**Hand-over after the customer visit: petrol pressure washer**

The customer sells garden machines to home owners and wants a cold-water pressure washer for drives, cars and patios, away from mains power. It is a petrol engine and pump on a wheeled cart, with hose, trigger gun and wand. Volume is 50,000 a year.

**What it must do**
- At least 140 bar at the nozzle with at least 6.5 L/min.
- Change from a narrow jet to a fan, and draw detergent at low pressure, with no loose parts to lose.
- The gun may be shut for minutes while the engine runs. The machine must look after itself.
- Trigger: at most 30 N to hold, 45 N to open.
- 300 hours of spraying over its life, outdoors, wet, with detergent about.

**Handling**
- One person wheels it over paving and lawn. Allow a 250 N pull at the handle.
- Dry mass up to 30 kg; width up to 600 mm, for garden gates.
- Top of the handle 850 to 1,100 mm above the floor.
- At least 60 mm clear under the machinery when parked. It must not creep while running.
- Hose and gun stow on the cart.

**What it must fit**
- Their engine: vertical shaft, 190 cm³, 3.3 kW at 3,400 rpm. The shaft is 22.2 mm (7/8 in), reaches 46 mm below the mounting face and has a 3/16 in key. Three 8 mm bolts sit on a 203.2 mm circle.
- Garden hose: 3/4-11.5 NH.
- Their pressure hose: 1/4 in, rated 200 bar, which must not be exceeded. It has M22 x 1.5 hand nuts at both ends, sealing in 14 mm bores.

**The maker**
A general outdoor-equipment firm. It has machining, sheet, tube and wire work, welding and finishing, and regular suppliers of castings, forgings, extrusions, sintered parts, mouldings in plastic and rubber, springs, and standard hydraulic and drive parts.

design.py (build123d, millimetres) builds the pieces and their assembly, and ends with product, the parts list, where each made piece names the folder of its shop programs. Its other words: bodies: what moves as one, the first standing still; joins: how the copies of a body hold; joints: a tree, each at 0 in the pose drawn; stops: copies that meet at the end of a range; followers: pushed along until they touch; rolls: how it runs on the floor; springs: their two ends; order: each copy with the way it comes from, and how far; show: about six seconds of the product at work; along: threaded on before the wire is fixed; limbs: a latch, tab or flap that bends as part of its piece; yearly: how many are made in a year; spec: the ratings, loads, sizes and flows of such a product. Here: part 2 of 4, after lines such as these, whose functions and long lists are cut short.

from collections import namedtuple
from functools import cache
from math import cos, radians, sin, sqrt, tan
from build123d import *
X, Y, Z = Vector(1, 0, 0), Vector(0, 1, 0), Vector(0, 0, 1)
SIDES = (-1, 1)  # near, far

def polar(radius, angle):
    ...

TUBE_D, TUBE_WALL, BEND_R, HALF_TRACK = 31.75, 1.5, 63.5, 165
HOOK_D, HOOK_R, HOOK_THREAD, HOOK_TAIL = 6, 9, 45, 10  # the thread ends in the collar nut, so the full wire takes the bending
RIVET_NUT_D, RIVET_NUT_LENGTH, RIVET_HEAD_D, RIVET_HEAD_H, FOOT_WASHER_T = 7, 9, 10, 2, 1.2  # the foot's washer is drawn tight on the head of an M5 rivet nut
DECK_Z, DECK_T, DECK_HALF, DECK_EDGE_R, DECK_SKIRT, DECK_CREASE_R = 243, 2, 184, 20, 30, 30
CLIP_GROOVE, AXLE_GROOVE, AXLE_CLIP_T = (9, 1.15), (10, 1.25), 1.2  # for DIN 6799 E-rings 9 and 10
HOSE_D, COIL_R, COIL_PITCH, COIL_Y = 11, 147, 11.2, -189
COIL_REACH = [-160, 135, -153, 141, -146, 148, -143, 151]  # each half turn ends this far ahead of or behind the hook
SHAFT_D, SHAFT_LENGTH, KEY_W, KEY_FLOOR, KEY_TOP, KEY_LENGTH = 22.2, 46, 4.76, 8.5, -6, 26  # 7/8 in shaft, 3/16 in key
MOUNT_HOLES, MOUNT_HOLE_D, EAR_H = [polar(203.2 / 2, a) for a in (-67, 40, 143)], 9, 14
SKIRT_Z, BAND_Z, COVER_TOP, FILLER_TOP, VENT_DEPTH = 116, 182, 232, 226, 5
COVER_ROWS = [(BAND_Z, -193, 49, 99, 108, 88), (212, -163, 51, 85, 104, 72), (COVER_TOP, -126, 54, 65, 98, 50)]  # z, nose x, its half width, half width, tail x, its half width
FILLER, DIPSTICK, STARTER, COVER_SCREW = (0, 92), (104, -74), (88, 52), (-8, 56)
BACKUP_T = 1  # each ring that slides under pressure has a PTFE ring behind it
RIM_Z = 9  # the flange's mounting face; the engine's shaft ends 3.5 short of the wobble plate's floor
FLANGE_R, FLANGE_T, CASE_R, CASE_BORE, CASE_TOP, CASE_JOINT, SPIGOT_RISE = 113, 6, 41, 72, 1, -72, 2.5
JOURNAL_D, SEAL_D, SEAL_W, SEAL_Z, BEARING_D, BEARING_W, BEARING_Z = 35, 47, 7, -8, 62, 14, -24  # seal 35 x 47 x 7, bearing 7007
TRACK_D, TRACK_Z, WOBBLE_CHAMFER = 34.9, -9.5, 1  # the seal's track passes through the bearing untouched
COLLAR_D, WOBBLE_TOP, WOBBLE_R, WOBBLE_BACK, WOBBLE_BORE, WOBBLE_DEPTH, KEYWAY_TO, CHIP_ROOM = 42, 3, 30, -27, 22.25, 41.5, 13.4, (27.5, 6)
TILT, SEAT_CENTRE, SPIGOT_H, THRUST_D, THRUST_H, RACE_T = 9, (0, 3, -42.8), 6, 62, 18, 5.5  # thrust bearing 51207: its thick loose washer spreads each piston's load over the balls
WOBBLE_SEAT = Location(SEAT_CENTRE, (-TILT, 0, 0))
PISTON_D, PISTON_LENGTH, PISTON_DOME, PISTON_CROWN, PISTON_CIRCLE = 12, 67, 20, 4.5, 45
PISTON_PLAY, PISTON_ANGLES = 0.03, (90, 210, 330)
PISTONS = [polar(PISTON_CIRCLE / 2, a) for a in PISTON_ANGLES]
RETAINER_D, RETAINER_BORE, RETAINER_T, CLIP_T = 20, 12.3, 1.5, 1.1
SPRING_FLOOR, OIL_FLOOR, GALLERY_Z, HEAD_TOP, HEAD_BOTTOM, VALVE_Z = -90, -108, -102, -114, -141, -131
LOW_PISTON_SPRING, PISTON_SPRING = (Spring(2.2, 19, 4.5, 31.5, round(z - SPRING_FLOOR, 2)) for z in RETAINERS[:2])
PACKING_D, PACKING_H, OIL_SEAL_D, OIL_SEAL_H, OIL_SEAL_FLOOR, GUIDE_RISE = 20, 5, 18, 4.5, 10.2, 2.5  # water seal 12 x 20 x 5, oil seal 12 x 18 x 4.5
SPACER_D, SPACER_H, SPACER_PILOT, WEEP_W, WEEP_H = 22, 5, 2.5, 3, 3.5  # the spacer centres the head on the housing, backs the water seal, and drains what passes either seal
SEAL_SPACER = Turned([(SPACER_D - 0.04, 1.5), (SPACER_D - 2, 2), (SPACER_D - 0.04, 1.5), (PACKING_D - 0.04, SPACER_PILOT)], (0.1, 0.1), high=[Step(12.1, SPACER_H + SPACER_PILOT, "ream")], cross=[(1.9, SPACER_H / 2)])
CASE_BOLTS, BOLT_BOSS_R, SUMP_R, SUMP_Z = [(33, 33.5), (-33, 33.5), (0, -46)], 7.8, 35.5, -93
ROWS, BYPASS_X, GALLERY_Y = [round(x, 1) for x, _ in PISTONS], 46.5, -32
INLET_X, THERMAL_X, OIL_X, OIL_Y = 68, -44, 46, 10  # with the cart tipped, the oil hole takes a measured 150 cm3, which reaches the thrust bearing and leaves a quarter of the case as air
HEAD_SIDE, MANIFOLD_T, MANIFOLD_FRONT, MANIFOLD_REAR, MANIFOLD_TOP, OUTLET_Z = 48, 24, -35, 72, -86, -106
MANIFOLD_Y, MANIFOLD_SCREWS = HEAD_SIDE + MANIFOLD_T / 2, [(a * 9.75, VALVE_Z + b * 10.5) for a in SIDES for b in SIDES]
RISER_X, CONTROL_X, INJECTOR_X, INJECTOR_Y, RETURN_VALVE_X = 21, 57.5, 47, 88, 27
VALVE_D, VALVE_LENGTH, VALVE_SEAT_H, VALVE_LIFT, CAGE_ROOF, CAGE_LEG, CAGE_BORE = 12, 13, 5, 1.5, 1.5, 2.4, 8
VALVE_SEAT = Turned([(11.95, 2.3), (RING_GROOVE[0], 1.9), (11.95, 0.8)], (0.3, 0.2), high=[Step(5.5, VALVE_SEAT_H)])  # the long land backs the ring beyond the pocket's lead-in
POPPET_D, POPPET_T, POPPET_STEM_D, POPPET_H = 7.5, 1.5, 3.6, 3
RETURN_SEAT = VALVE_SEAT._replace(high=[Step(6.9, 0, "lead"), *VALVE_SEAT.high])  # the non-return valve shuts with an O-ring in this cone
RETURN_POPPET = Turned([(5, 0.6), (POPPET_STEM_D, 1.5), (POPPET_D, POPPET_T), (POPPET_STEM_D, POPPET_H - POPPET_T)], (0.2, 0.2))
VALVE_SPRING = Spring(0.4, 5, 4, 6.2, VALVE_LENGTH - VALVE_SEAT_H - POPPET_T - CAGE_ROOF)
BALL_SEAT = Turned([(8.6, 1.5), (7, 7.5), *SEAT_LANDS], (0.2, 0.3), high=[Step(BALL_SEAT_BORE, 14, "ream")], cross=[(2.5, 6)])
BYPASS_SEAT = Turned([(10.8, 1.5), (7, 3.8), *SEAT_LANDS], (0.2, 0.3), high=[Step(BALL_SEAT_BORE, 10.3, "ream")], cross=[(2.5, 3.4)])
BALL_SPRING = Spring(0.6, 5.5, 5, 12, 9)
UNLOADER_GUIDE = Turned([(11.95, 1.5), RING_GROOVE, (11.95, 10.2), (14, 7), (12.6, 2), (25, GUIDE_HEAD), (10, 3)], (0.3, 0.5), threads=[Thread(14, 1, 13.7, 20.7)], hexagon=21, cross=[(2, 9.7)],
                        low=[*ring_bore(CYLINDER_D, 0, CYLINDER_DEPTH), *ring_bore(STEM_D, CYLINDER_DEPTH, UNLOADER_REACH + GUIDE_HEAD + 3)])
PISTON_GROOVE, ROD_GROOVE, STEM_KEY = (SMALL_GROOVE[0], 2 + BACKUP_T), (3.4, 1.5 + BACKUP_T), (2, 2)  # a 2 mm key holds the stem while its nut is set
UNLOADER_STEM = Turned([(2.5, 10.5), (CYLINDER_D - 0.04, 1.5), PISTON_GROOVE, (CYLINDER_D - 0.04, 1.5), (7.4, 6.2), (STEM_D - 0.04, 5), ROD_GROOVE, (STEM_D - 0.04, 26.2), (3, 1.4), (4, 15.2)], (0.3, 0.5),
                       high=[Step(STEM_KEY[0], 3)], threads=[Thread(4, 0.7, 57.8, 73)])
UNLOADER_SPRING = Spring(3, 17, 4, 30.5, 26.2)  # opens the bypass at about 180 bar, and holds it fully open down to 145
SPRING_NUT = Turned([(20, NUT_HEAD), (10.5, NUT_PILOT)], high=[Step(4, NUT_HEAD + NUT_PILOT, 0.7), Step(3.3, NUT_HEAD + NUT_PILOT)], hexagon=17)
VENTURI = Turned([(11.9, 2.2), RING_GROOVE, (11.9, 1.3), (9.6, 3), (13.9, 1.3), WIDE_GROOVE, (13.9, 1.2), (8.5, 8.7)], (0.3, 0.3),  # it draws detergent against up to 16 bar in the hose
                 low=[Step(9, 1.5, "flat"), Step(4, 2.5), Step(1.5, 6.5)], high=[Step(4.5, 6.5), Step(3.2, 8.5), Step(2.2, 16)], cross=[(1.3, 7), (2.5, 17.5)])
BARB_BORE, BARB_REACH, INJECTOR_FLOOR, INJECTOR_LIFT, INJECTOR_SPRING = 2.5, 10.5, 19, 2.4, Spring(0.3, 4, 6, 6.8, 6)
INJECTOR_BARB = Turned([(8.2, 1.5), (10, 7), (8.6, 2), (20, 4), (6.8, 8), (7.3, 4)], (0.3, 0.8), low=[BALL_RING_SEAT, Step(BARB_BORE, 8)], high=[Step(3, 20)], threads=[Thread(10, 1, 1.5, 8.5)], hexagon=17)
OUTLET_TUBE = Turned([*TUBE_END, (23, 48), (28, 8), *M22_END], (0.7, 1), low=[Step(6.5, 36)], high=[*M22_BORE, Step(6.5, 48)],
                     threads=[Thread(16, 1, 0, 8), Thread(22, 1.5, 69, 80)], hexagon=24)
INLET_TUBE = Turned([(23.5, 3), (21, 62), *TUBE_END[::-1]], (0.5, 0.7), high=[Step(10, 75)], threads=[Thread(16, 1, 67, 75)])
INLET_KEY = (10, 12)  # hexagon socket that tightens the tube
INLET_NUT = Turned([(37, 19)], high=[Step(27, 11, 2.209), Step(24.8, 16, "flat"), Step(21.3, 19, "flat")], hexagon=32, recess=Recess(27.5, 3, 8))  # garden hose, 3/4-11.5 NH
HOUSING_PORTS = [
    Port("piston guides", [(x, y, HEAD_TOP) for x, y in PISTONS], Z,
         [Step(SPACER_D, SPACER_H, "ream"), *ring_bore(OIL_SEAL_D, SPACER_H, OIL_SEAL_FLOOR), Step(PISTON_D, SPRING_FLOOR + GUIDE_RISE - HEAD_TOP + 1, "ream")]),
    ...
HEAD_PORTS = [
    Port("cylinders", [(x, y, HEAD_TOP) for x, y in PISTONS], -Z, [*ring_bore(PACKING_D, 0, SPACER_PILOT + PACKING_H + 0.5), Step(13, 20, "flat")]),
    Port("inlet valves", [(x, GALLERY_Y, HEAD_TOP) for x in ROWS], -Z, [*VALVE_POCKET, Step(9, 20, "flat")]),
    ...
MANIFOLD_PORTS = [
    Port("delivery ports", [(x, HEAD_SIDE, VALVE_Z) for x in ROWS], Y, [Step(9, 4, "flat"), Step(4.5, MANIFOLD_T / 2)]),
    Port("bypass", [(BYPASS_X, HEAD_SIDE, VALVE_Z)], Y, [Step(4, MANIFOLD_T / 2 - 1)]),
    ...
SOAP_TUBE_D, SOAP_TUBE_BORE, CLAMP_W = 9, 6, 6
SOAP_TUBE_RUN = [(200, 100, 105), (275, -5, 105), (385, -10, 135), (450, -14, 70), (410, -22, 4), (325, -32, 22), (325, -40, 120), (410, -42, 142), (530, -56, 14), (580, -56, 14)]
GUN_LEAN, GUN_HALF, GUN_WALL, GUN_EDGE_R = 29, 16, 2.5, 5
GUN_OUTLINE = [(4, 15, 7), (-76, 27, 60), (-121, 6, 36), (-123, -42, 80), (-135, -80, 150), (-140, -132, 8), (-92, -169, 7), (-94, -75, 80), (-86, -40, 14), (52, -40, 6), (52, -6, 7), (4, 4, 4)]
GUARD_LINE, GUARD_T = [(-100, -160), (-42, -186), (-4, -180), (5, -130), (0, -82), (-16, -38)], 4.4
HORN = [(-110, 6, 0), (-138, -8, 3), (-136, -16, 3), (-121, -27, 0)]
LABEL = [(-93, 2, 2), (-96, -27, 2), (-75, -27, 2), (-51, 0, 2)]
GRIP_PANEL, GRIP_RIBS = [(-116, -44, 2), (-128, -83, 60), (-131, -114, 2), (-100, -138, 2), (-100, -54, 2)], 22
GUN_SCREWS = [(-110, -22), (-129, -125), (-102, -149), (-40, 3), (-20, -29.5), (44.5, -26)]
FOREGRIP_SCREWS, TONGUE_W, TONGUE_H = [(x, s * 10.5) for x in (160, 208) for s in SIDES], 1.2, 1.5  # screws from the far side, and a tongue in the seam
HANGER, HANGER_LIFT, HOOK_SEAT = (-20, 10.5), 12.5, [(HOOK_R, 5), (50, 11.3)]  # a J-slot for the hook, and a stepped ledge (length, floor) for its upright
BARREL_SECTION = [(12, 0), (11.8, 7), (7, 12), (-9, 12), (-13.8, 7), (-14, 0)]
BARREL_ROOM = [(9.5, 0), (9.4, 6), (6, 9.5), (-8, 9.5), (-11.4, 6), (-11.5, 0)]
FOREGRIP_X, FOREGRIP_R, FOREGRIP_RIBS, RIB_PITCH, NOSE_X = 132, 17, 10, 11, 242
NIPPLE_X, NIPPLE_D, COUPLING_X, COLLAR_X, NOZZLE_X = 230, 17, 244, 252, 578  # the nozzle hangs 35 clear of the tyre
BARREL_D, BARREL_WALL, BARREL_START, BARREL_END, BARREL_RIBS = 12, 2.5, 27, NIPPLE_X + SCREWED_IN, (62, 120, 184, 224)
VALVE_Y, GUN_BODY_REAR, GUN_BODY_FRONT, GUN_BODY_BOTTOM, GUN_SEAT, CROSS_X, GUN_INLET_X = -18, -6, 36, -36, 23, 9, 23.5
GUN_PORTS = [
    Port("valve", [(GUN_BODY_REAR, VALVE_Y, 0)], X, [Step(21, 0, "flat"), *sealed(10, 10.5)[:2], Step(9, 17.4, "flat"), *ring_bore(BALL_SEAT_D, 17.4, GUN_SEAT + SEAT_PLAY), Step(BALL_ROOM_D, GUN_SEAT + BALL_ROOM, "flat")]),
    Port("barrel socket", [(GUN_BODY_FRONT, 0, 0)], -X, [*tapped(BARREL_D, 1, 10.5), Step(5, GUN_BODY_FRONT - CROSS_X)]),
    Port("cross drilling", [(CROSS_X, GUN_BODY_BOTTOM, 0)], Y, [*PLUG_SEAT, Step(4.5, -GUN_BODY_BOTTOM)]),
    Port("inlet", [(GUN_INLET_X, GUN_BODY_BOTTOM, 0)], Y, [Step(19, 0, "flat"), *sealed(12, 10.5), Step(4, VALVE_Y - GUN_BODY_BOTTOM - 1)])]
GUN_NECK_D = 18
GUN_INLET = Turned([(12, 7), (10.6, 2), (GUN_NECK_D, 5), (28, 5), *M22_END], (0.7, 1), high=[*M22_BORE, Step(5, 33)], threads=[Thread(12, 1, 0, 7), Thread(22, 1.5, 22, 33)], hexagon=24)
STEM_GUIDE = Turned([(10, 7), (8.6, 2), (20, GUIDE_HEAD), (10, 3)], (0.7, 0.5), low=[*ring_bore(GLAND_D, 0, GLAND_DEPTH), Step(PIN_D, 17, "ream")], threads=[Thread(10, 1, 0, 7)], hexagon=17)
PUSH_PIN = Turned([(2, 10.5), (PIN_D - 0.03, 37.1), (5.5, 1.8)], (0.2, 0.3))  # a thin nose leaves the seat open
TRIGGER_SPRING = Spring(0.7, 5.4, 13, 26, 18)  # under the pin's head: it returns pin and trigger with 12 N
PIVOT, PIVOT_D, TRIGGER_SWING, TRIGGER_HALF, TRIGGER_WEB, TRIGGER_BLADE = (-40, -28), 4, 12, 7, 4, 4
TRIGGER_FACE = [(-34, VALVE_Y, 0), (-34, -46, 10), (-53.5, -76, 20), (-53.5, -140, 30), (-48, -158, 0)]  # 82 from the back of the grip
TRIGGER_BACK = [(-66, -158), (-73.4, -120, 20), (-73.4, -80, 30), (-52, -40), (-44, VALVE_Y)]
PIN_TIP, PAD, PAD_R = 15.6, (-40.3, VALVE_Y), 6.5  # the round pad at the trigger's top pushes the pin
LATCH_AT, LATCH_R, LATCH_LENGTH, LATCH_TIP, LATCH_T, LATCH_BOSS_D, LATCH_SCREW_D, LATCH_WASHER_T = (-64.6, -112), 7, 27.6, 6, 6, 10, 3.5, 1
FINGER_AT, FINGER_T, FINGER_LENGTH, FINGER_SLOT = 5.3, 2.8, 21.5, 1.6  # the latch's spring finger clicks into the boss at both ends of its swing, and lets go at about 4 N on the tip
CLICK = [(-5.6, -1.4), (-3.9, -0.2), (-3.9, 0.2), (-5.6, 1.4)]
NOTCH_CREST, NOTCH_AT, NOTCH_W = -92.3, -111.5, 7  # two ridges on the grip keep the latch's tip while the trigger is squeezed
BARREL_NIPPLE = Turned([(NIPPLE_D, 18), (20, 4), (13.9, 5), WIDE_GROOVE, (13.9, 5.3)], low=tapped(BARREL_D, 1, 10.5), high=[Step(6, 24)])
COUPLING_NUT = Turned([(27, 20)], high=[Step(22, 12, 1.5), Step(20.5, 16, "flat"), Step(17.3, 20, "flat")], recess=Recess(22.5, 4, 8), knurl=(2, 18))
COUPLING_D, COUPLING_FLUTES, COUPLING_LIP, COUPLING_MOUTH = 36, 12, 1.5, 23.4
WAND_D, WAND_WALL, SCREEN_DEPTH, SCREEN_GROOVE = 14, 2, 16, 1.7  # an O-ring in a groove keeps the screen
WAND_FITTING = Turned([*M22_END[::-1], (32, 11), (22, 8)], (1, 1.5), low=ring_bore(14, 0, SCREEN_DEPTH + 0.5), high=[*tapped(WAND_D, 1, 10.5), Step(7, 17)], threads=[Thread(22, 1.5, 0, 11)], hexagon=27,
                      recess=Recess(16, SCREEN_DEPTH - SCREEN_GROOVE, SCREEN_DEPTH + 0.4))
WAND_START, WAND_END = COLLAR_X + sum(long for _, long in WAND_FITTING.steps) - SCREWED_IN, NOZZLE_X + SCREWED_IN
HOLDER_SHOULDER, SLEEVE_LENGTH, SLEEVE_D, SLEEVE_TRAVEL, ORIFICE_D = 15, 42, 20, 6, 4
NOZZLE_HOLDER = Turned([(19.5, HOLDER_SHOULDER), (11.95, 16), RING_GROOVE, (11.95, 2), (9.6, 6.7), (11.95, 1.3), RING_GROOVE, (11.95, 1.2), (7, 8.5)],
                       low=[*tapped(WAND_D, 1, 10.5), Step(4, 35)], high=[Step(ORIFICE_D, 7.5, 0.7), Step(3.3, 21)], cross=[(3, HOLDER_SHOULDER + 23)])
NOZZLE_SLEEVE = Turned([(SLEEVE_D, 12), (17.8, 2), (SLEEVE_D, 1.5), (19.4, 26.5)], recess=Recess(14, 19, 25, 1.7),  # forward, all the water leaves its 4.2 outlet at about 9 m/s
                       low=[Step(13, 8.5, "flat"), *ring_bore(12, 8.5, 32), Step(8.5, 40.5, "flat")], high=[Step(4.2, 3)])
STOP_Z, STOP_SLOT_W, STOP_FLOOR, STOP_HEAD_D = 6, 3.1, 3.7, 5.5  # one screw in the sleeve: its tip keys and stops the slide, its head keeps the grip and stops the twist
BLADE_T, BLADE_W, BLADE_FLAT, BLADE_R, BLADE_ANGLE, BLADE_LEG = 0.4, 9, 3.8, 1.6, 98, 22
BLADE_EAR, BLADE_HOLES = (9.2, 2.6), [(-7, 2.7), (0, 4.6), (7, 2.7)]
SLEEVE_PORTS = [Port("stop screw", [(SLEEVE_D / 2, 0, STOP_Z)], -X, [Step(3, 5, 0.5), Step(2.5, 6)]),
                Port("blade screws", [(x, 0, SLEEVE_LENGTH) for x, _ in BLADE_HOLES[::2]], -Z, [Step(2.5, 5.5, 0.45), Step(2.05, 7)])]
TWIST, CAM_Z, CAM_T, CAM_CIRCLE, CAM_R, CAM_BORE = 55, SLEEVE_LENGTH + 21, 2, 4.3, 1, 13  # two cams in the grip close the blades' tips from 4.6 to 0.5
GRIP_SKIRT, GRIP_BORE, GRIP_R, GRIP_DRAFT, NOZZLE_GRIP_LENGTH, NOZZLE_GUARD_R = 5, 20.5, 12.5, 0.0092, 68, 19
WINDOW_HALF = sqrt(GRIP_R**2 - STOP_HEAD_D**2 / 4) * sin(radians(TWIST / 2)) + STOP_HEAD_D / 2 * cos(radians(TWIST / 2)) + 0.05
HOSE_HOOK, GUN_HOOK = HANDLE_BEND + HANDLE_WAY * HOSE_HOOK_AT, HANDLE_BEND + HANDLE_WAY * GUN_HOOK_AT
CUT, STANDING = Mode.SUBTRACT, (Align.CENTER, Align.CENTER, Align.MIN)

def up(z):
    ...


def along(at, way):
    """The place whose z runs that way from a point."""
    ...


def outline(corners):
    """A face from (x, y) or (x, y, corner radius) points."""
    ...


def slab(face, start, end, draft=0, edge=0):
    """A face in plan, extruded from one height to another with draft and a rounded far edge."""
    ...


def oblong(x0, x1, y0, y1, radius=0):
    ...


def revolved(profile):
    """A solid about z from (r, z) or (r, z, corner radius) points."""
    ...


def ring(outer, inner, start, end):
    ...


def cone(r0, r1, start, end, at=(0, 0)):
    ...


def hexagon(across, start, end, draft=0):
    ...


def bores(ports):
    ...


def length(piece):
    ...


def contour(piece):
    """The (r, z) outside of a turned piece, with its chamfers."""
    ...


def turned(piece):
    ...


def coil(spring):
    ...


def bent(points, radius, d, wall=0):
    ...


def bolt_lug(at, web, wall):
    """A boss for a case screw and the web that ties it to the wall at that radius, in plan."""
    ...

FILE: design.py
def make_wobble_plate():
    floor, (room_d, room), r, track, c = WOBBLE_TOP - WOBBLE_DEPTH, CHIP_ROOM, JOURNAL_D / 2 + 0.005, TRACK_D / 2, WOBBLE_CHAMFER
    with BuildPart() as part:
        add(cone(WOBBLE_R, WOBBLE_R - 2.5, WOBBLE_BACK, WOBBLE_BACK - 25))
        split(bisect_by=Plane(WOBBLE_SEAT))
        add(revolved([(0, -SPIGOT_H), (r - c, -SPIGOT_H), (r, c - SPIGOT_H), (r, 1), (0, 1)]).moved(WOBBLE_SEAT))
        add(revolved([(0, WOBBLE_BACK), (COLLAR_D / 2, WOBBLE_BACK), (COLLAR_D / 2, BEARING_Z), (r, BEARING_Z), (r, TRACK_Z), (track, TRACK_Z), (track, WOBBLE_TOP - 2), (track - 1, WOBBLE_TOP), (0, WOBBLE_TOP)]))
        add([ring(WOBBLE_BORE, 0, floor, WOBBLE_TOP), ring(room_d, 0, floor, floor + room), cone(WOBBLE_BORE / 2, WOBBLE_BORE / 2 + c, WOBBLE_TOP - c, WOBBLE_TOP)], mode=CUT)
        add(slab(oblong(0, KEYWAY_TO, -KEY_W / 2 - 0.01, KEY_W / 2 + 0.01), floor + room, WOBBLE_TOP), mode=CUT)
    return part.part


def make_piston():
    r, (groove_d, groove_w) = (PISTON_D - PISTON_PLAY) / 2, CLIP_GROOVE
    with BuildPart() as part:
        with BuildSketch(Plane.XZ):
            with BuildLine():
                dome = RadiusArc((0, 0), (r, sqrt(PISTON_DOME**2 - r**2) - PISTON_DOME), PISTON_DOME)
                Polyline(dome @ 1, (r, 1 - PISTON_LENGTH), (r - 0.5, -PISTON_LENGTH), (0, -PISTON_LENGTH), (0, 0))
            make_face()
        revolve(axis=Axis.Z)
        add(ring(PISTON_D + 1, groove_d, -PISTON_CROWN - groove_w, -PISTON_CROWN), mode=CUT)
    return part.part


def make_spring_retainer():
    return ring(RETAINER_D, RETAINER_BORE, 0, RETAINER_T)


def make_piston_spring():
    return coil(PISTON_SPRING)


def make_low_piston_spring():
    """The same spring under the piston that stands at the bottom of its stroke."""
    return coil(LOW_PISTON_SPRING)


def oil_room():
    with BuildPart() as part:
        add(revolved([(0, OIL_FLOOR), (SUMP_R - 4, OIL_FLOOR, 1.5), (SUMP_R - 3.2, SPRING_FLOOR), (34, SPRING_FLOOR, 1), (34.7, CASE_JOINT + 4), (0, CASE_JOINT + 4)]))
        add([slab(oblong(PISTON_CIRCLE / 2 - 13, 60, -13, 13, 12.9), OIL_FLOOR, SPRING_FLOOR, 10).rotate(Axis.Z, a) for a in PISTON_ANGLES], mode=CUT)
        add([cone(7.15, 7, SPRING_FLOOR, SPRING_FLOOR + GUIDE_RISE, at) for at in PISTONS], mode=CUT)  # these centre the springs
        add(slab(oblong(-50, 50, GALLERY_Y - 20, GALLERY_Y + 8.5), OIL_FLOOR, GALLERY_Z + 7.8, 3, 5), mode=CUT)
        add(cone(8.6, 8.9, GALLERY_Z + 7.8, SPRING_FLOOR + 1, (0, -25)))  # thins the wall at the third lug
    return part.part


def housing_casting(stock=0):
    """The piston housing before it is drilled, with stock on its two joint faces."""
    top, bottom, spigot = CASE_JOINT + stock, HEAD_TOP - stock, CASE_BORE / 2 - 0.05 + stock
    inlet = oblong(INLET_X - 17, INLET_X + 1, GALLERY_Y - 12.5, GALLERY_Y + 12.5, 2)
    with BuildPart() as part:
        add(revolved([(0, bottom), (SUMP_R - 0.4, bottom), (SUMP_R, SUMP_Z), (CASE_R - 1.4, SUMP_Z), (CASE_R - 1.8, top), (spigot, top), (spigot, top + SPIGOT_RISE), (0, top + SPIGOT_RISE)]))
        for at in CASE_BOLTS:
            add([slab(bolt_lug(at, 12, CASE_R), SUMP_Z, top, 1), slab(bolt_lug(at, 6, SUMP_R), SUMP_Z, bottom, 1)])
        for pad in (oblong(THERMAL_X - 1, INLET_X - 10, GALLERY_Y - 9.5, GALLERY_Y + 9.5, 2), inlet, oblong(30, OIL_X + 1, OIL_Y - 10, OIL_Y + 10, 2)):
            add(slab(pad, SUMP_Z, bottom, 1.5))
        add(slab(inlet, SUMP_Z, GALLERY_Z + 12.5, 2, 1.5))
        add(oil_room(), mode=CUT)
        add([slab(oblong(PISTON_CIRCLE / 2, SUMP_R + 1, -WEEP_W / 2, WEEP_W / 2), HEAD_TOP - 1, HEAD_TOP + WEEP_H, 2).rotate(Axis.Z, a) for a in PISTON_ANGLES], mode=CUT)
    return part.part


def make_piston_housing():
    with BuildPart() as part:
        add(housing_casting())
        add(bores(HOUSING_PORTS), mode=CUT)
    return part.part


def make_seal_spacer():
    return turned(SEAL_SPACER)


def head_forging():
    """Parted at its top edge; the top and the manifold's side carry stock."""
    side = HEAD_SIDE + 3
    plan = outline([(-31, -43, 8), (-11, -43, 3), (-9, -59, 7), (9, -59, 7), (11, -43, 3), (57, -43, 8), (57, side, 5), (-43, side, 5), (-43, 26, 8), (-35, 16, 8), (-35, -24, 8)])
    with BuildPart() as part:
        add([slab(plan, HEAD_TOP, HEAD_TOP + 1, 5), slab(plan, HEAD_TOP, HEAD_BOTTOM, 3, 2)])
        add(slab(oblong(-19, 19, 28, side - 1.6, 4), HEAD_BOTTOM + 2.5, HEAD_BOTTOM - 7, 5, 2))
    return part.part


def make_pump_head():
    with BuildPart() as part:
        add(head_forging())
        split(bisect_by=Plane.XY.offset(HEAD_TOP), keep=Keep.BOTTOM)
        split(bisect_by=Plane.XZ.offset(-HEAD_SIDE))
        add(bores(HEAD_PORTS), mode=CUT)
    return part.part


def manifold_forging():
    """Parted through its bores; the joint face carries stock."""
    front, rear, low, top = MANIFOLD_FRONT - 0.3, MANIFOLD_REAR + 1.8, VALVE_Z - 17, MANIFOLD_TOP + 0.3
    side = outline([(front, VALVE_Z - 10, 4), (-18, low, 8), (18, low, 8), (30, VALVE_Z - 11.5, 10), (rear, VALVE_Z - 11.5, 4), (rear, top, 4), (11, top, 5), (11, VALVE_Z + 17, 4), (-18, VALVE_Z + 17, 8), (front, VALVE_Z + 10, 4)])
    with BuildPart() as part:
        add([slab(side, 0, MANIFOLD_T / 2 + 2, 3, 1), slab(side, 0, -MANIFOLD_T / 2, 3, 2)])
        add(cone(10.3, 9.5, -MANIFOLD_T / 2, MANIFOLD_Y - INJECTOR_Y - 1, (INJECTOR_X, OUTLET_Z)))
    return part.part.moved(Pos(0, MANIFOLD_Y) * Rot(90, 0, 0))


def make_manifold():
    with BuildPart() as part:
        add(manifold_forging())
        split(bisect_by=Plane.XZ.offset(-HEAD_SIDE), keep=Keep.BOTTOM)
        add(bores(MANIFOLD_PORTS), mode=CUT)
    return part.part


def make_valve_seat():
    return turned(VALVE_SEAT)


POPPET = [(0, 0), (POPPET_D / 2, 0), (POPPET_D / 2, POPPET_T), (POPPET_STEM_D / 2, POPPET_T), (POPPET_STEM_D / 2, POPPET_H), (0, POPPET_H)]


def make_poppet():
    return revolved(POPPET)


def make_return_seat():
    return turned(RETURN_SEAT)


def make_return_poppet():
    return turned(RETURN_POPPET)


def make_valve_spring():
    return coil(VALVE_SPRING)

def make_valve_cage():
    high = VALVE_LENGTH - VALVE_SEAT_H
    with BuildPart() as part:
        add([slab(oblong(-7, 7, -CAGE_LEG / 2, CAGE_LEG / 2), 0, high, 1).rotate(Axis.Z, a) for a in (0, 90)])
        add(cone(VALVE_D / 2 - 0.1, VALVE_D / 2 - 0.2, 0, high), mode=Mode.INTERSECT)
        add(cone(CAGE_BORE / 2, CAGE_BORE / 2 - 0.1, 0, high - CAGE_ROOF), mode=CUT)
        add(ring(VALVE_SPRING.outer + 1, 0, high - CAGE_ROOF, high))
        add(cone(1.5, 1.7, POPPET_H + VALVE_LIFT, high - CAGE_ROOF))  # stops the poppet's lift
    return part.part


def make_ball_seat():
    return turned(BALL_SEAT)


def make_bypass_seat():
    return turned(BYPASS_SEAT)


def make_ball_spring():
    return coil(BALL_SPRING)


def make_unloader_guide():
    return turned(UNLOADER_GUIDE)


def make_unloader_stem():
    (across, deep), end = STEM_KEY, length(UNLOADER_STEM)
    with BuildPart() as part:
        add(turned(UNLOADER_STEM))
        add(hexagon(across + 0.05, end - deep, end), mode=CUT)
    return part.part


def make_spring_nut():
    return turned(SPRING_NUT)


def make_unloader_spring():
    return coil(UNLOADER_SPRING)


def make_venturi():
    return turned(VENTURI)


def make_injector_spring():
    return coil(INJECTOR_SPRING)


def make_injector_barb():
    return turned(INJECTOR_BARB)


def make_outlet_tube():
    return turned(OUTLET_TUBE)


def make_inlet_tube():
    with BuildPart() as part:
        add(turned(INLET_TUBE))
        add(hexagon(INLET_KEY[0] + 0.1, 0, INLET_KEY[1]), mode=CUT)
    return part.part


def make_inlet_nut():
    return turned(INLET_NUT)


# ---- Gun pieces
def half_round(profile):
    """The upper half of an (r, x) profile turned about the barrel."""
    return revolved(profile).rotate(Axis.Y, 90).split(Plane.XY)


def barrel_prism(section, start, end):
    return slab(outline(section), start, end).moved(Plane.YZ.location)


def hanger_slot():
    """A J that opens through the gun's top: the gun is lifted, then drawn back off its hook. Its play lies on the sides that the gun's weight doesn't press."""
    (x, y), r, snug = HANGER, HOOK_D / 2 + 0.5, HOOK_D / 2 + 0.2
    rear, mouth = x - snug, x + HANGER_LIFT
    return outline([(rear, y - r, 3), (mouth + r, y - r, 3), (mouth + r, y + 15), (mouth - r, y + 15), (mouth - r, y + snug, 2), (rear, y + snug, 3)])


def hook_seat(grow):
    """Rebates in the far side; the hook's upright bears on their edge and keeps the gun at its lean."""
    mouth, start = HANGER[0] + HANGER_LIFT, Vector(HANGER) - Vector(polar(HOOK_D / 2 + 0.05 + grow, 90 - GUN_LEAN))
    ends = [(start + Vector(polar(long + grow, 180 - GUN_LEAN)), floor - grow) for long, floor in HOOK_SEAT]
    return [slab(outline([(start.X, start.Y), (mouth, start.Y), (mouth, 40), (end.X, 40), (end.X, end.Y)]), GUN_HALF, floor, 1) for end, floor in ends]


def seam(grow, start, end):
    """The inner half of the wall along the grip, the head and the barrel: the near shell's tongue, or grown, the far shell's rebate."""
    edge = outline(GUN_OUTLINE).outer_wire()
    with BuildSketch() as band:
        add(Face(edge.offset_2d(TONGUE_W + grow - GUN_WALL)))
        add(Face(edge.offset_2d(-GUN_WALL - 5 * grow)), mode=CUT)
        add(oblong(-150, -64 + grow, -115 - grow, 40), mode=Mode.INTERSECT)
        for (y, _), s in ((BARREL_ROOM[0], 1), (BARREL_ROOM[-1], -1)):
            add(oblong(BARREL_RIBS[0] + 4 - grow, BARREL_RIBS[1] - 4 + grow, y - 5 * s * grow, y + s * (TONGUE_W + grow)))
    return [slab(face, start, end) for face in band.faces()]


@cache
def shell_outside(near):
    """All that the outside of a half shell shows, as a solid above the split."""
    ribs = [p for k in range(FOREGRIP_RIBS) for x in [FOREGRIP_X + k * RIB_PITCH] for r in [FOREGRIP_R - max(0, 2 - k) * 0.8] for p in ((r - 1.5, x + 1), (r, x + 3.5), (r, x + RIB_PITCH - 2.5))]
    with BuildPart() as part:
        add(slab(outline(GUN_OUTLINE), 0, GUN_HALF, 1, GUN_EDGE_R))
        with BuildSketch(mode=Mode.PRIVATE) as guard:
            with BuildLine():
                FilletPolyline(*GUARD_LINE, radius=26)
                offset(amount=GUARD_T / 2)
            make_face()
        add(slab(guard.face(), 0, GUN_HALF - 3, 1.5))
        add(slab(outline(HORN), 0, 4, 2, 1))
        add(barrel_prism(BARREL_SECTION, -2, FOREGRIP_X + 6))
        add(half_round([(0, FOREGRIP_X), *ribs, (FOREGRIP_R - 1.5, NOSE_X - 0.2), (0, NOSE_X)]))
        add([slab(oblong(NOTCH_CREST - 2.5, NOTCH_CREST, y - 1, y + 1), 0, 9, 1) for s in SIDES for y in [NOTCH_AT + s * (NOTCH_W / 2 + 1)]])
        add([slab(outline(panel), GUN_HALF - 0.6, GUN_HALF) for panel in (LABEL, GRIP_PANEL)], mode=CUT)
        with BuildSketch(Plane.XY.offset(GUN_HALF - 0.6)):
            with Locations((-115, -91)), GridLocations(0, 4, 1, GRIP_RIBS):
                Rectangle(40, 2)
            add(outline(GRIP_PANEL), mode=Mode.INTERSECT)
        extrude(amount=0.6, dir=Z)
        add([slab(hanger_slot(), GUN_HALF, 0, 0.6), *([] if near else hook_seat(0))], mode=CUT)
        for at in GUN_SCREWS if near else ():
            add([cone(3.5, 3.7, 3, GUN_HALF, at), cone(1.9, 2, 0, 3, at)], mode=CUT)
        for at in () if near else FOREGRIP_SCREWS:
            add([cone(2.9, 3.05, 3, FOREGRIP_R, at), cone(1.6, 1.7, 0, 3, at)], mode=CUT)
        if near:
            add(seam(0, -TONGUE_H, 0))
    return part.part


@cache
def shell_inside(near):
    """The room in a half shell, with its openings, less its bosses and ribs."""
    roof, (x, y) = GUN_HALF - GUN_WALL, PIVOT
    with BuildPart() as part:
        add(slab(Face(outline(GUN_OUTLINE).outer_wire().offset_2d(-GUN_WALL)), 0, roof, 1, GUN_EDGE_R - GUN_WALL))
        add(barrel_prism(BARREL_ROOM, 0, FOREGRIP_X + 10))
        add(half_round([(0, FOREGRIP_X + 7), (12, FOREGRIP_X + 8), (13.5, FOREGRIP_X + 25), (13.5, NOSE_X - 3), (NIPPLE_D / 2 + 0.1, NOSE_X - 2.7), (NIPPLE_D / 2 + 0.1, NOSE_X), (0, NOSE_X)]))
        add(slab(oblong(GUN_BODY_FRONT + 1, GUN_BODY_FRONT + 4, GUN_BODY_BOTTOM - 3, -10), GUN_HALF, 0, 0.6), mode=CUT)  # takes the pin's push on the valve body
        add(slab(oblong(GUN_BODY_FRONT + 2, GUN_SCREWS[-1][0] + 7, GUN_SCREWS[-1][1] - 2.5, GUN_SCREWS[-1][1] + 2.5), GUN_HALF, 0, 0.6), mode=CUT)  # ties it to the front wall
        add([slab(oblong(at - 1, at + 1, -20, 20), GUN_HALF, 0, 0.6) for at in BARREL_RIBS], mode=CUT)
        add(half_round([(0, 40), (BARREL_D / 2 + 0.05, 40), (BARREL_D / 2 + 0.05, NIPPLE_X), (0, NIPPLE_X)]))
        walls = oblong(HANGER[0] - 5.7, HANGER[0] + HANGER_LIFT + 5.7, HANGER[1] - 5.7, HANGER[1] + 15, 3)
        add([slab(walls, GUN_HALF, 0, 0.6), *([] if near else hook_seat(GUN_WALL - 0.5))], mode=CUT)
        for at in GUN_SCREWS:
            add(cone(5.5, 5.7, 0, GUN_HALF, at) if near else cone(3.7, 3.9, 0, GUN_HALF, at), mode=CUT)
            if not near:
                add(cone(1.5, 1.35, 0, roof, at))
        for at in FOREGRIP_SCREWS:
            add(cone(3.3, 3.5, 0, GUN_HALF, at) if near else cone(4.2, 4.35, 0, GUN_HALF, at), mode=CUT)
            if near:
                add(cone(1.2, 1.1, 0, 8, at))
        if not near:
            add(seam(0.1, 0, TONGUE_H + 0.2))
        add(cone(4.5, 4.7, TRIGGER_HALF + 0.3, GUN_HALF, PIVOT), mode=CUT)
        add(cone(PIVOT_D / 2 + 0.02, PIVOT_D / 2, TRIGGER_HALF, 12.2, PIVOT))
        add(slab(oblong(x - 19, TRIGGER_FACE[0][0] + 0.02, y - 16, y - 7), 0, TRIGGER_HALF + 0.5, 0.6))
        add(ring(GUN_NECK_D + 0.2, 0, 0, 10).moved(along((GUN_INLET_X, GUN_BODY_BOTTOM + 3, 0), -Y)).split(Plane.XY))
    return part.part


def make_far_shell():
    with BuildPart() as part:
        add(shell_outside(False))
        add(shell_inside(False), mode=CUT)
    return part.part


def make_near_shell():
    with BuildPart() as part:
        add(shell_outside(True))
        add(shell_inside(True), mode=CUT)
        mirror(about=Plane.XY, mode=Mode.REPLACE)
    return part.part


def gun_body_forging():
    rear, front, low = GUN_BODY_REAR - 0.8, GUN_BODY_FRONT + 0.8, GUN_BODY_BOTTOM - 0.8
    side = outline([(rear, VALVE_Y - 10, 3), (1, VALVE_Y - 10, 2), (1, low, 3), (front, low, 4), (front, 8, 3), (4.5, 8, 3), (4.5, VALVE_Y + 10, 2), (rear, VALVE_Y + 10, 3)])
    boss = oblong(GUN_INLET_X - 10.5, GUN_INLET_X + 10.5, low + 0.1, VALVE_Y - 3, 4)
    with BuildPart() as part:
        for s in SIDES:
            add([slab(side, 0, s * 8.5, 3, 2), slab(boss, 0, s * 10.5, 3, 1.5)])
    return part.part


def make_gun_body():
    with BuildPart() as part:
        add(gun_body_forging())
        add(bores(GUN_PORTS), mode=CUT)
    return part.part


def make_gun_inlet():
    return turned(GUN_INLET)


def make_stem_guide():
    return turned(STEM_GUIDE)


def make_push_pin():
    return turned(PUSH_PIN)


def make_trigger_spring():
    return coil(TRIGGER_SPRING)


def make_trigger():
    """A finger blade with a web behind it, and a notched boss on which the latch turns."""
    blade = outline([*TRIGGER_FACE, *[(x - TRIGGER_BLADE, y, r) for x, y, r in TRIGGER_FACE[::-1]]])
    web, top = -TRIGGER_WEB / 2, -TRIGGER_WEB / 2 - LATCH_T - 0.2
    with BuildPart() as part:
        for s in SIDES:
            add([slab(outline(TRIGGER_FACE + TRIGGER_BACK), 0, s * TRIGGER_WEB / 2), slab(blade, 0, s * TRIGGER_HALF, 0.6), cone(5.2, 5, 0, s * TRIGGER_HALF, PIVOT)])
            add(cone(PAD_R, PAD_R, 0, s * 2.7, PAD))
        add(cone(LATCH_BOSS_D / 2, LATCH_BOSS_D / 2 - 0.05, web, top, LATCH_AT))
        add([slab(outline(CLICK), top, web, 0.6).moved(Pos(*LATCH_AT) * Rot(0, 0, a)) for a in (0, 90)], mode=CUT)
        for at, d in ((PIVOT, PIVOT_D + 0.2), (LATCH_AT, 0.8 * LATCH_SCREW_D)):
            with Locations(at):
                Hole(d / 2)
    return part.part


def make_latch():
    """Its heel stops it on the trigger's blade when it stands out toward the grip."""
    r, bar, back, tip = LATCH_R, FINGER_SLOT - FINGER_AT, -FINGER_AT - FINGER_T, LATCH_TIP / 2
    with BuildPart() as part:
        add(slab(outline([(bar, -r), (r, -r, r), (r, 12, 3), (tip, LATCH_LENGTH, 1), (-tip, LATCH_LENGTH, 1), (bar, FINGER_LENGTH)]), 0, LATCH_T, 0.6))
        add(slab(oblong(back, bar + 1, -r, -2 - FINGER_SLOT), 0, LATCH_T, 0.6))  # heel
        add(slab(oblong(back, 0, FINGER_LENGTH, FINGER_LENGTH + 3.6, 1), 0, LATCH_T, 0.6))  # the finger's root
        add(cone(LATCH_BOSS_D / 2 + 0.1, LATCH_BOSS_D / 2 + 0.18, 0, LATCH_T), mode=CUT)
        add(slab(outline([(-1.4, 7.5), (4.4, 7.5), (4.4, 12), (1.2, 24.8), (-1.4, 24.8)]), LATCH_T, FINGER_T, 1), mode=CUT)  # cored from behind
        add([slab(face, 0, LATCH_T - 0.3, 0.6) for face in (oblong(back, -FINGER_AT, -2, FINGER_LENGTH + 2, 0.5), outline(CLICK))])  # the finger stands clear of the trigger's web
    return part.part


def make_barrel():
    return ring(BARREL_D, BARREL_D - 2 * BARREL_WALL, BARREL_START, BARREL_END)


def make_barrel_nipple():
    return turned(BARREL_NIPPLE)


def make_coupling_nut():
    return turned(COUPLING_NUT)


def make_coupling_grip():
    """A fluted ring, moulded over the knurled nut and round both its ends."""
    r, mouth, lip, long = COUPLING_D / 2, COUPLING_MOUTH / 2, COUPLING_LIP, length(COUPLING_NUT)
    with BuildPart() as part:
        add(revolved([(mouth + 0.1, -lip), (r - 0.5, -lip), (r - 1, long + lip, 2), (mouth + 0.1, long + lip), (mouth, long), *contour(COUPLING_NUT)[::-1], (mouth, 0)]))
        add([cone(2, 2.8, 0, long + 3, polar(r, 360 / COUPLING_FLUTES * k)) for k in range(COUPLING_FLUTES)], mode=CUT)
    return part.part


def make_wand_fitting():
    return turned(WAND_FITTING)


def make_wand_tube():
    return ring(WAND_D, WAND_D - 2 * WAND_WALL, WAND_START, WAND_END)


def make_nozzle_holder():
    with BuildPart() as part:
        add(turned(NOZZLE_HOLDER))
        with BuildSketch(Plane.YZ.offset(STOP_FLOOR)), Locations((0, HOLDER_SHOULDER + STOP_Z + SLEEVE_TRAVEL / 2)):
            SlotCenterToCenter(SLEEVE_TRAVEL, STOP_SLOT_W, rotation=90)
        extrude(amount=SLEEVE_D / 2, mode=CUT)
    return part.part


def make_nozzle_sleeve():
    with BuildPart() as part:
        add(turned(NOZZLE_SLEEVE))
        add(bores(SLEEVE_PORTS), mode=CUT)
    return part.part

def make_nozzle_blades():
    """A U of spring strip on two ears; its tips squeeze the jet into a fan."""
    def side(r):
        """Corner and tip of the face that is bent to that radius."""
        corner = Vector(BLADE_FLAT + r * tan(radians(BLADE_ANGLE / 2)), BLADE_T + BLADE_R - r)
        tip = corner + Vector(polar(BLADE_LEG + corner.X - BLADE_FLAT, BLADE_ANGLE))
        return [(-tip.X, tip.Y), (-corner.X, corner.Y, r), (corner.X, corner.Y, r), (tip.X, tip.Y)]

    with BuildPart() as part:
        with BuildSketch(Plane.YZ):
            add(outline(side(BLADE_R + BLADE_T) + side(BLADE_R)[::-1]))
        extrude(amount=BLADE_W / 2, both=True)
        Box(2 * BLADE_EAR[0], 2 * BLADE_EAR[1], BLADE_T, align=STANDING)
        add([cone(d / 2, d / 2, 0, BLADE_T, (x, 0)) for x, d in BLADE_HOLES], mode=CUT)
    return part.part


def grip_room():
    """The inside of the nozzle grip, behind its cams."""
    return cone(GRIP_BORE / 2 + GRIP_DRAFT * GRIP_SKIRT, GRIP_BORE / 2 - GRIP_DRAFT * CAM_Z, -GRIP_SKIRT, CAM_Z).rotate(Axis.Z, 180)


def grip_window():
    """The window for the stop screw's head, along +x."""
    high, reach = STOP_HEAD_D / 2 + 0.2, GRIP_R + 20
    return slab(oblong(-WINDOW_HALF - 0.22, WINDOW_HALF + 0.22, STOP_Z - high - 0.22, STOP_Z + high + 0.22, 1), reach, 5, 0.55).moved(Plane.YZ.location)


def make_nozzle_grip():
    end, web = NOZZLE_GRIP_LENGTH, CAM_Z + CAM_T
    with BuildPart() as part:
        add(revolved([(0, -GRIP_SKIRT), (GRIP_R - 0.1, -GRIP_SKIRT), (GRIP_R + 0.5, CAM_Z - 2, 4), (NOZZLE_GUARD_R, end - 2.5), (NOZZLE_GUARD_R - 0.1, end), (NOZZLE_GUARD_R - 3, end), (GRIP_R - 1, web), (0, web)]))
        add([grip_room(), grip_window()], mode=CUT)
        with BuildSketch(Plane.XY.offset(CAM_Z)):
            Circle(CAM_BORE / 2)
            with PolarLocations(CAM_CIRCLE + 2, 2, 90 - TWIST / 2):
                SlotCenterToCenter(4, 2 * CAM_R, mode=CUT)
        extrude(amount=CAM_T, mode=CUT)
    return part.part


# ---- Bought engine
def cover_plan(z, nose, nose_half, half, tail, tail_half):
    with BuildSketch(Plane.XY.offset(z)) as plan:
        with BuildLine():
            ThreePointArc((nose + 6, -nose_half), (nose, 0), (nose + 6, nose_half))
            for s in SIDES:
                Spline((nose + 6, s * nose_half), (nose + 55, s * (nose_half + 0.85 * (half - nose_half))), (-20, s * half), (tail - 8, s * tail_half))
            ThreePointArc((tail - 8, -tail_half), (tail, 0), (tail - 8, tail_half))
        make_face()
    return plan.sketch.face()


@cache
def make_engine_cover():
    with BuildPart() as part:
        dome = loft([cover_plan(*row) for row in COVER_ROWS])
        with BuildPart(mode=CUT):  # vents in the nose, the tail and both flanks
            with BuildSketch(Plane.XY.offset(BAND_Z + 2)):
                for k in range(4):
                    with Locations((-183 + 14.5 * k, 0)), GridLocations(0, 45, 1, 2):
                        Rectangle(7.5, 41)
                for k in range(5):
                    with Locations((46 + 10.5 * k, 0)):
                        SlotOverall(112 - 10 * k, 6, rotation=90)
                for s in SIDES:
                    for k in range(4):
                        add([oblong(x0, x1, s * (68 + 5.5 * k), s * (71 + 5.5 * k)) for x0, x1 in ((-112 - 11 * k, -14), (6, 66))])
            extrude(amount=COVER_TOP - BAND_Z, dir=Z)
            add(dome.moved(Pos(0, 0, -VENT_DEPTH)), mode=CUT)
        add(slab(outline([(-104, -42, 12), (14, -50, 12), (14, 50, 12), (-104, 42, 12)]), COVER_TOP - 1.5, COVER_TOP), mode=CUT)
        z, nose, nose_half, half, tail, tail_half = COVER_ROWS[0]
        extrude(cover_plan(z - 6, nose - 3, nose_half + 1, half + 3, tail + 3, tail_half + 2), 6, dir=Z)
        extrude(cover_plan(SKIRT_Z, nose - 1, nose_half, half + 1, tail + 1, tail_half + 1), z - 6 - SKIRT_Z, dir=Z)
        for s in SIDES:
            add(slab(oblong(-100, 120, s * 92, s * 120), SKIRT_Z, SKIRT_Z + 26), mode=CUT)
            add(cone(5, 5, COVER_TOP - 5, COVER_TOP + 1, at := (COVER_SCREW[0], s * COVER_SCREW[1])), mode=CUT)
            add(hexagon(7, COVER_TOP - 5, COVER_TOP - 1).moved(Pos(*at)))
            add(cone(1.5, 1.5, SKIRT_Z, z - 6, (nose + 5, s * nose_half)), mode=CUT)  # seams at the nose's corners
        add([cone(24, 27, BAND_Z + 8, COVER_TOP + 1, DIPSTICK), cone(13, 13, SKIRT_Z, COVER_TOP, DIPSTICK), cone(24, 24, SKIRT_Z, COVER_TOP, FILLER), cone(29, 29, FILLER_TOP, COVER_TOP + 1, FILLER)], mode=CUT)
    return part.part


def make_engine_block():
    with BuildPart() as part:
        add([cone(98, 96, 0, 9), cone(84, 80, 9, SKIRT_Z)])
        for at in MOUNT_HOLES:
            add(cone(14, 13, 0, EAR_H, at))
            add(cone(MOUNT_HOLE_D / 2, MOUNT_HOLE_D / 2, 0, EAR_H, at), mode=CUT)
        add(slab(oblong(-186, -60, -34, 34), 22, SKIRT_Z))  # cylinder and its fins
        add([slab(oblong(x, x + 3, -44, 44), 12, SKIRT_Z) for x in range(-174, -100, 10)])
        add(slab(oblong(-190, -178, -44, 48, 4), 10, SKIRT_Z))  # head, its fins and bolts
        add([slab(oblong(-204, -190, y, y + 3.5), 12, SKIRT_Z - 8) for y in range(-42, 48, 12)])
        for y, z in [(0, 58), (-35, 20), (-35, 58), (-35, 96), (2, 20), (2, 96), (40, 20), (40, 58), (40, 96)]:
            place = along((-190, y, z), -X)
            add(ring(36 if y == 0 else 17, 0, 0, 20).moved(place), mode=CUT)
            add(hexagon(21 if y == 0 else 12, 0, 9).moved(place))
        add(slab(oblong(60, DIPSTICK[0] + 12, DIPSTICK[1] - 12, -30, 11), 0, 20))
        add(cone(11, 11, 20, BAND_Z + 8, DIPSTICK))  # oil filler tube
        add([ring(SHAFT_D + 0.1, 0, 0, 40), ring(40.2, 0, 30, 40.1)], mode=CUT)
    return part.part


def make_crankshaft():
    with BuildPart() as part:
        add(revolved([(0, 40), (20, 40), (20, 30), (SHAFT_D / 2, 30), (SHAFT_D / 2, 1 - SHAFT_LENGTH), (SHAFT_D / 2 - 1, -SHAFT_LENGTH), (0, -SHAFT_LENGTH)]))
        add(make_key().moved(up(-DECK_T - RIM_Z)), mode=CUT)
    return part.part


def make_key():
    return slab(oblong(KEY_FLOOR, KEY_FLOOR + KEY_W, -KEY_W / 2, KEY_W / 2), KEY_TOP - KEY_LENGTH, KEY_TOP)


def make_fuel_tank():
    with BuildPart() as part:
        add(slab(outline([(112, -92, 4), (146, -92, 18), (146, 120, 40), (-20, 120, 4), (-20, 103), (112, 103, 8)]), SKIRT_Z + 8, 204, 0, 3))
        add([cone(24, 23, SKIRT_Z, FILLER_TOP, FILLER), slab(oblong(126, 142, -90, -70, 7), SKIRT_Z - 14, SKIRT_Z + 8)])
        add([cone(28, 28, BAND_Z + 8, COVER_TOP, DIPSTICK), cone(13, 13, SKIRT_Z, COVER_TOP, DIPSTICK)], mode=CUT)
    return part.part


def make_fuel_cap():
    with BuildPart() as part:
        add(revolved([(0, 0), (27, 0), (26, 16, 3), (0, 18)]))
        with PolarLocations(26, 10):
            Cylinder(2.5, 13, align=STANDING)
    return part.part


def make_dipstick():
    with BuildPart() as part:
        add(revolved([(0, 0), (19, 0), (19, 14, 3), (13, 14), (12, 9), (0, 9)]))
        add(slab(oblong(-14, 14, -2.5, 2.5, 2), 9, 20, 0, 1.5))
    return part.part


def make_starter_grip():
    half = [(6, 0), (8, 16, 6), (40, 18, 4), (42, 32, 6), (14, 30, 30)]
    with BuildPart() as part:
        for s in SIDES:
            add(slab(outline([*half, *[(-p[0], *p[1:]) for p in half[::-1]]]), 0, s * 8, 0, 3).moved(Plane.YZ.location))
    return part.part


def make_air_filter():
    with BuildPart() as part:
        add(slab(oblong(-186, -112, 62, 124, 12), 28, SKIRT_Z))
        add(slab(outline([(-186, 124, 12), (-186, 84, 4), (-140, 104), (-30, 104), (-30, 124, 8)]), SKIRT_Z, 172, 0, 3))
        add([slab(oblong(-187, -150, 108, 125), z, z + 2.5) for z in range(33, 82, 5)], mode=CUT)  # intake grille
        add(revolved([(0, 0), (15, 0), (15, 4), (11, 4), (10, 11, 6), (0, 11)]).moved(along((-186, 97, 96), -X)))  # primer bulb
        add(ring(18, 8, 0, 4).moved(along((-186, 98, 138), -X)))
        add([cone(3, 3, 172, 184, (-160, 113)), slab(oblong(-172, -148, 105, 121, 7), 184, 190, 0, 2)])  # throttle lever
    return part.part


def make_muffler():
    with BuildPart() as part:  # built on its side, with z outward from the cylinder
        add(slab(outline([(-182, 14, 5), (-104, 14, 5), (-42, 50, 5), (-42, SKIRT_Z, 5), (-182, SKIRT_Z, 5)]), 86, 116, 0, 4))
        add(slab(oblong(-182, -108, 14, SKIRT_Z, 5), 44, 86))
        add(slab(oblong(-48, 30, 52, SKIRT_Z, 5), 86, 114, 0, 4))
        with BuildSketch(Plane.XY.offset(110)):  # guard slots
            for k in range(7):
                y = 23 + 13 * k
                add([oblong(x0, x1, y, y + 7, 2) for x0, x1, first in ((-174, -114, 0), (-104, -50, 3), (-36, -12, 3), (-2, 22, 3)) if k >= first])
            with Locations((-92, 68)):
                Circle(33, mode=CUT)
        extrude(amount=10, dir=Z, mode=CUT)
        add([slab(oblong(-183, -177, 23 + 13 * k, 30 + 13 * k), 56, 106) for k in range(7)], mode=CUT)
        add(cone(26, 27, 106, 117, (-92, 68)), mode=CUT)  # exhaust
        add(slab(outline([(-14, 85), (3, 70), (20, 85), (3, 100)]), 108, 117), mode=CUT)  # diamond opening in the guard
        add([hexagon(10, -6, 4).moved(along((-182, y, z), -X)) for y, z in ((19, 66), (19, 96), (95, 96))])  # guard screws
    return part.part.rotate(Axis.X, 90)


def make_spark_plug():
    with BuildPart() as part:
        add(revolved([(0, 0), (7, 0), (7, 8), (10, 8), (9, 26, 4), (0, 26)]))
        with Locations((0, 0, 17)):
            Cylinder(5.5, 32, rotation=(90, 0, 0), align=STANDING)
    return part.part


# ---- Other bought parts
def make_pressure_hose():
    """A hank with a hand nut at each end."""
    middle = HOSE_HOOK + Z * ((HOOK_D + HOSE_D) / 2 - COIL_R)
    turn = [middle + Vector(x, COIL_Y - COIL_PITCH * k / 2, 0) for k, x in enumerate(COIL_REACH)]
    with BuildPart() as fitting:
        add(revolved([(0, -4), (6, -4), *[(r, 15 * k + dz) for k in range(4) for r, dz in ((7.5 + k, 10), (6 + k, 12))], (10, 62), (14, 66), (14, 102, 2), (11, 102), (11, 88), (0, 88)]))
        with Locations((0, 0, 68)), PolarLocations(15.5, 10):
            Cylinder(3, 40, align=STANDING, mode=CUT)
    with BuildPart() as part:
        with BuildLine() as path:
            first = TangentArc(turn[0], turn[0] + Vector(5, 0, -48), tangent=-Z)
            for k, (a, b) in enumerate(zip(turn, turn[1:])):
                TangentArc(a, b, tangent=Z * (-1) ** k)
            last = TangentArc(turn[-1], turn[-1] + Vector(7, 0, -66), tangent=-Z)
        with BuildSketch(Plane(first @ 1, z_dir=first % 1)):
            Circle(HOSE_D / 2)
        sweep(path=path.wire())
        add([fitting.part.moved(along(end @ 1, end % 1)) for end in (first, last)])
    return part.part


def make_detergent_tube():
    start = (INJECTOR * up(4)).position
    return bent([start, start + Y * 64, *map(Vector, SOAP_TUBE_RUN)], 38, SOAP_TUBE_D, (SOAP_TUBE_D - SOAP_TUBE_BORE) / 2)


def make_detergent_filter():
    with BuildPart() as part:
        add(revolved([(2, 2), (3.2, 2), (3.2, 12), (10, 12), (10, 17), (9, 17), *[(r, z + dz) for z in range(20, 44, 5) for r, dz in ((9, 0), (10.5, 1), (10.5, 3))], (9, 46), (0, 46), (0, 44), (7, 44), (7, 16), (2, 16)]))
        add([ring(2, 0, -12, 12).moved(along((0, 0, z), way)) for z in (24, 34) for way in (X, Y)], mode=CUT)
    return part.part


def screw(d, long, head_d, head_h, socket=0):
    with BuildPart() as part:
        add([ring(d, 0, -long, 0), revolved([(0, 0), (head_d / 2, 0), (head_d / 2, head_h, d / 8), (0, head_h)])])
        if socket:
            add(hexagon(socket, head_h / 2, head_h), mode=CUT)
    return part.part


def hex_bolt(d, long, across, high):
    with BuildPart() as part:
        add([ring(d, 0, -long, 0), hexagon(across, 0, high)])
    return part.part


def tapping_screw(d, long, head_d, head_h):
    with BuildPart() as part:
        add(revolved([(0, -long), (0.1 * d, -long), (d / 2, 0.8 * d - long), (d / 2, 0), (head_d / 2, 0), (head_d / 2, head_h, head_h / 2), (0, head_h)]))
        add([slab(oblong(-d / 2, d / 2, -d / 9, d / 9), head_h / 2, head_h).rotate(Axis.Z, a) for a in (0, 90)], mode=CUT)
    return part.part


def nut(d, across, high, insert=0):
    with BuildPart() as part:
        add(hexagon(across, 0, high))
        if insert:
            add(cone(0.47 * across, 0.4 * across, high, high + insert))
        Hole(d / 2)
    return part.part


def rivet_nut():
    with BuildPart() as part:  # without the fold that it throws inside the tube
        add([ring(RIVET_HEAD_D, 5, -RIVET_HEAD_H, 0), ring(RIVET_NUT_D, 5, 0, RIVET_NUT_LENGTH)])
    return part.part


def saddle_bolt():
    with BuildPart() as part:
        add(revolved([(0, -3), (9, -3), (9, 1), (5, 3.5), (0, 4)]))
        with Locations((0, 0, -TUBE_D / 2)):
            Cylinder(TUBE_D / 2, 30, rotation=(0, 90, 0), mode=CUT)
        add(ring(8, 0, -45, 1))
    return part.part


def e_ring(groove_d, outer, thick):
    with BuildPart() as part:
        add(ring(outer, groove_d, 0, thick))
        add(slab(oblong(0, outer, -0.42 * groove_d, 0.42 * groove_d), 0, thick), mode=CUT)
    return part.part


def o_ring(bore_d, cord):
    return Solid.make_torus((bore_d + cord) / 2, cord / 2)


def back_up(inner, outer):
    with BuildPart() as part:
        add(ring(outer, inner, 0, BACKUP_T))
        add(slab(oblong(0, outer, -0.05, 0.05), 0, BACKUP_T), mode=CUT)
    return part.part


def lip_seal(shaft, outer, high):
    """A U section, open toward z = 0."""
    r, big, lip = shaft / 2, outer / 2, min(1, (outer - shaft) / 8)
    return revolved([(r - 0.2, 0), (r + lip, 0), (r + 1.5 * lip, high / 2), (big - 1.5 * lip, high / 2), (big - lip, 0), (big + 0.2, 0), (big, high), (r + 0.05, high)])


def plug(d, long, socket):
    with BuildPart() as part:
        add(ring(d, 0, -long, 0))
        add(hexagon(socket, -long / 2, 0), mode=CUT)
    return part.part
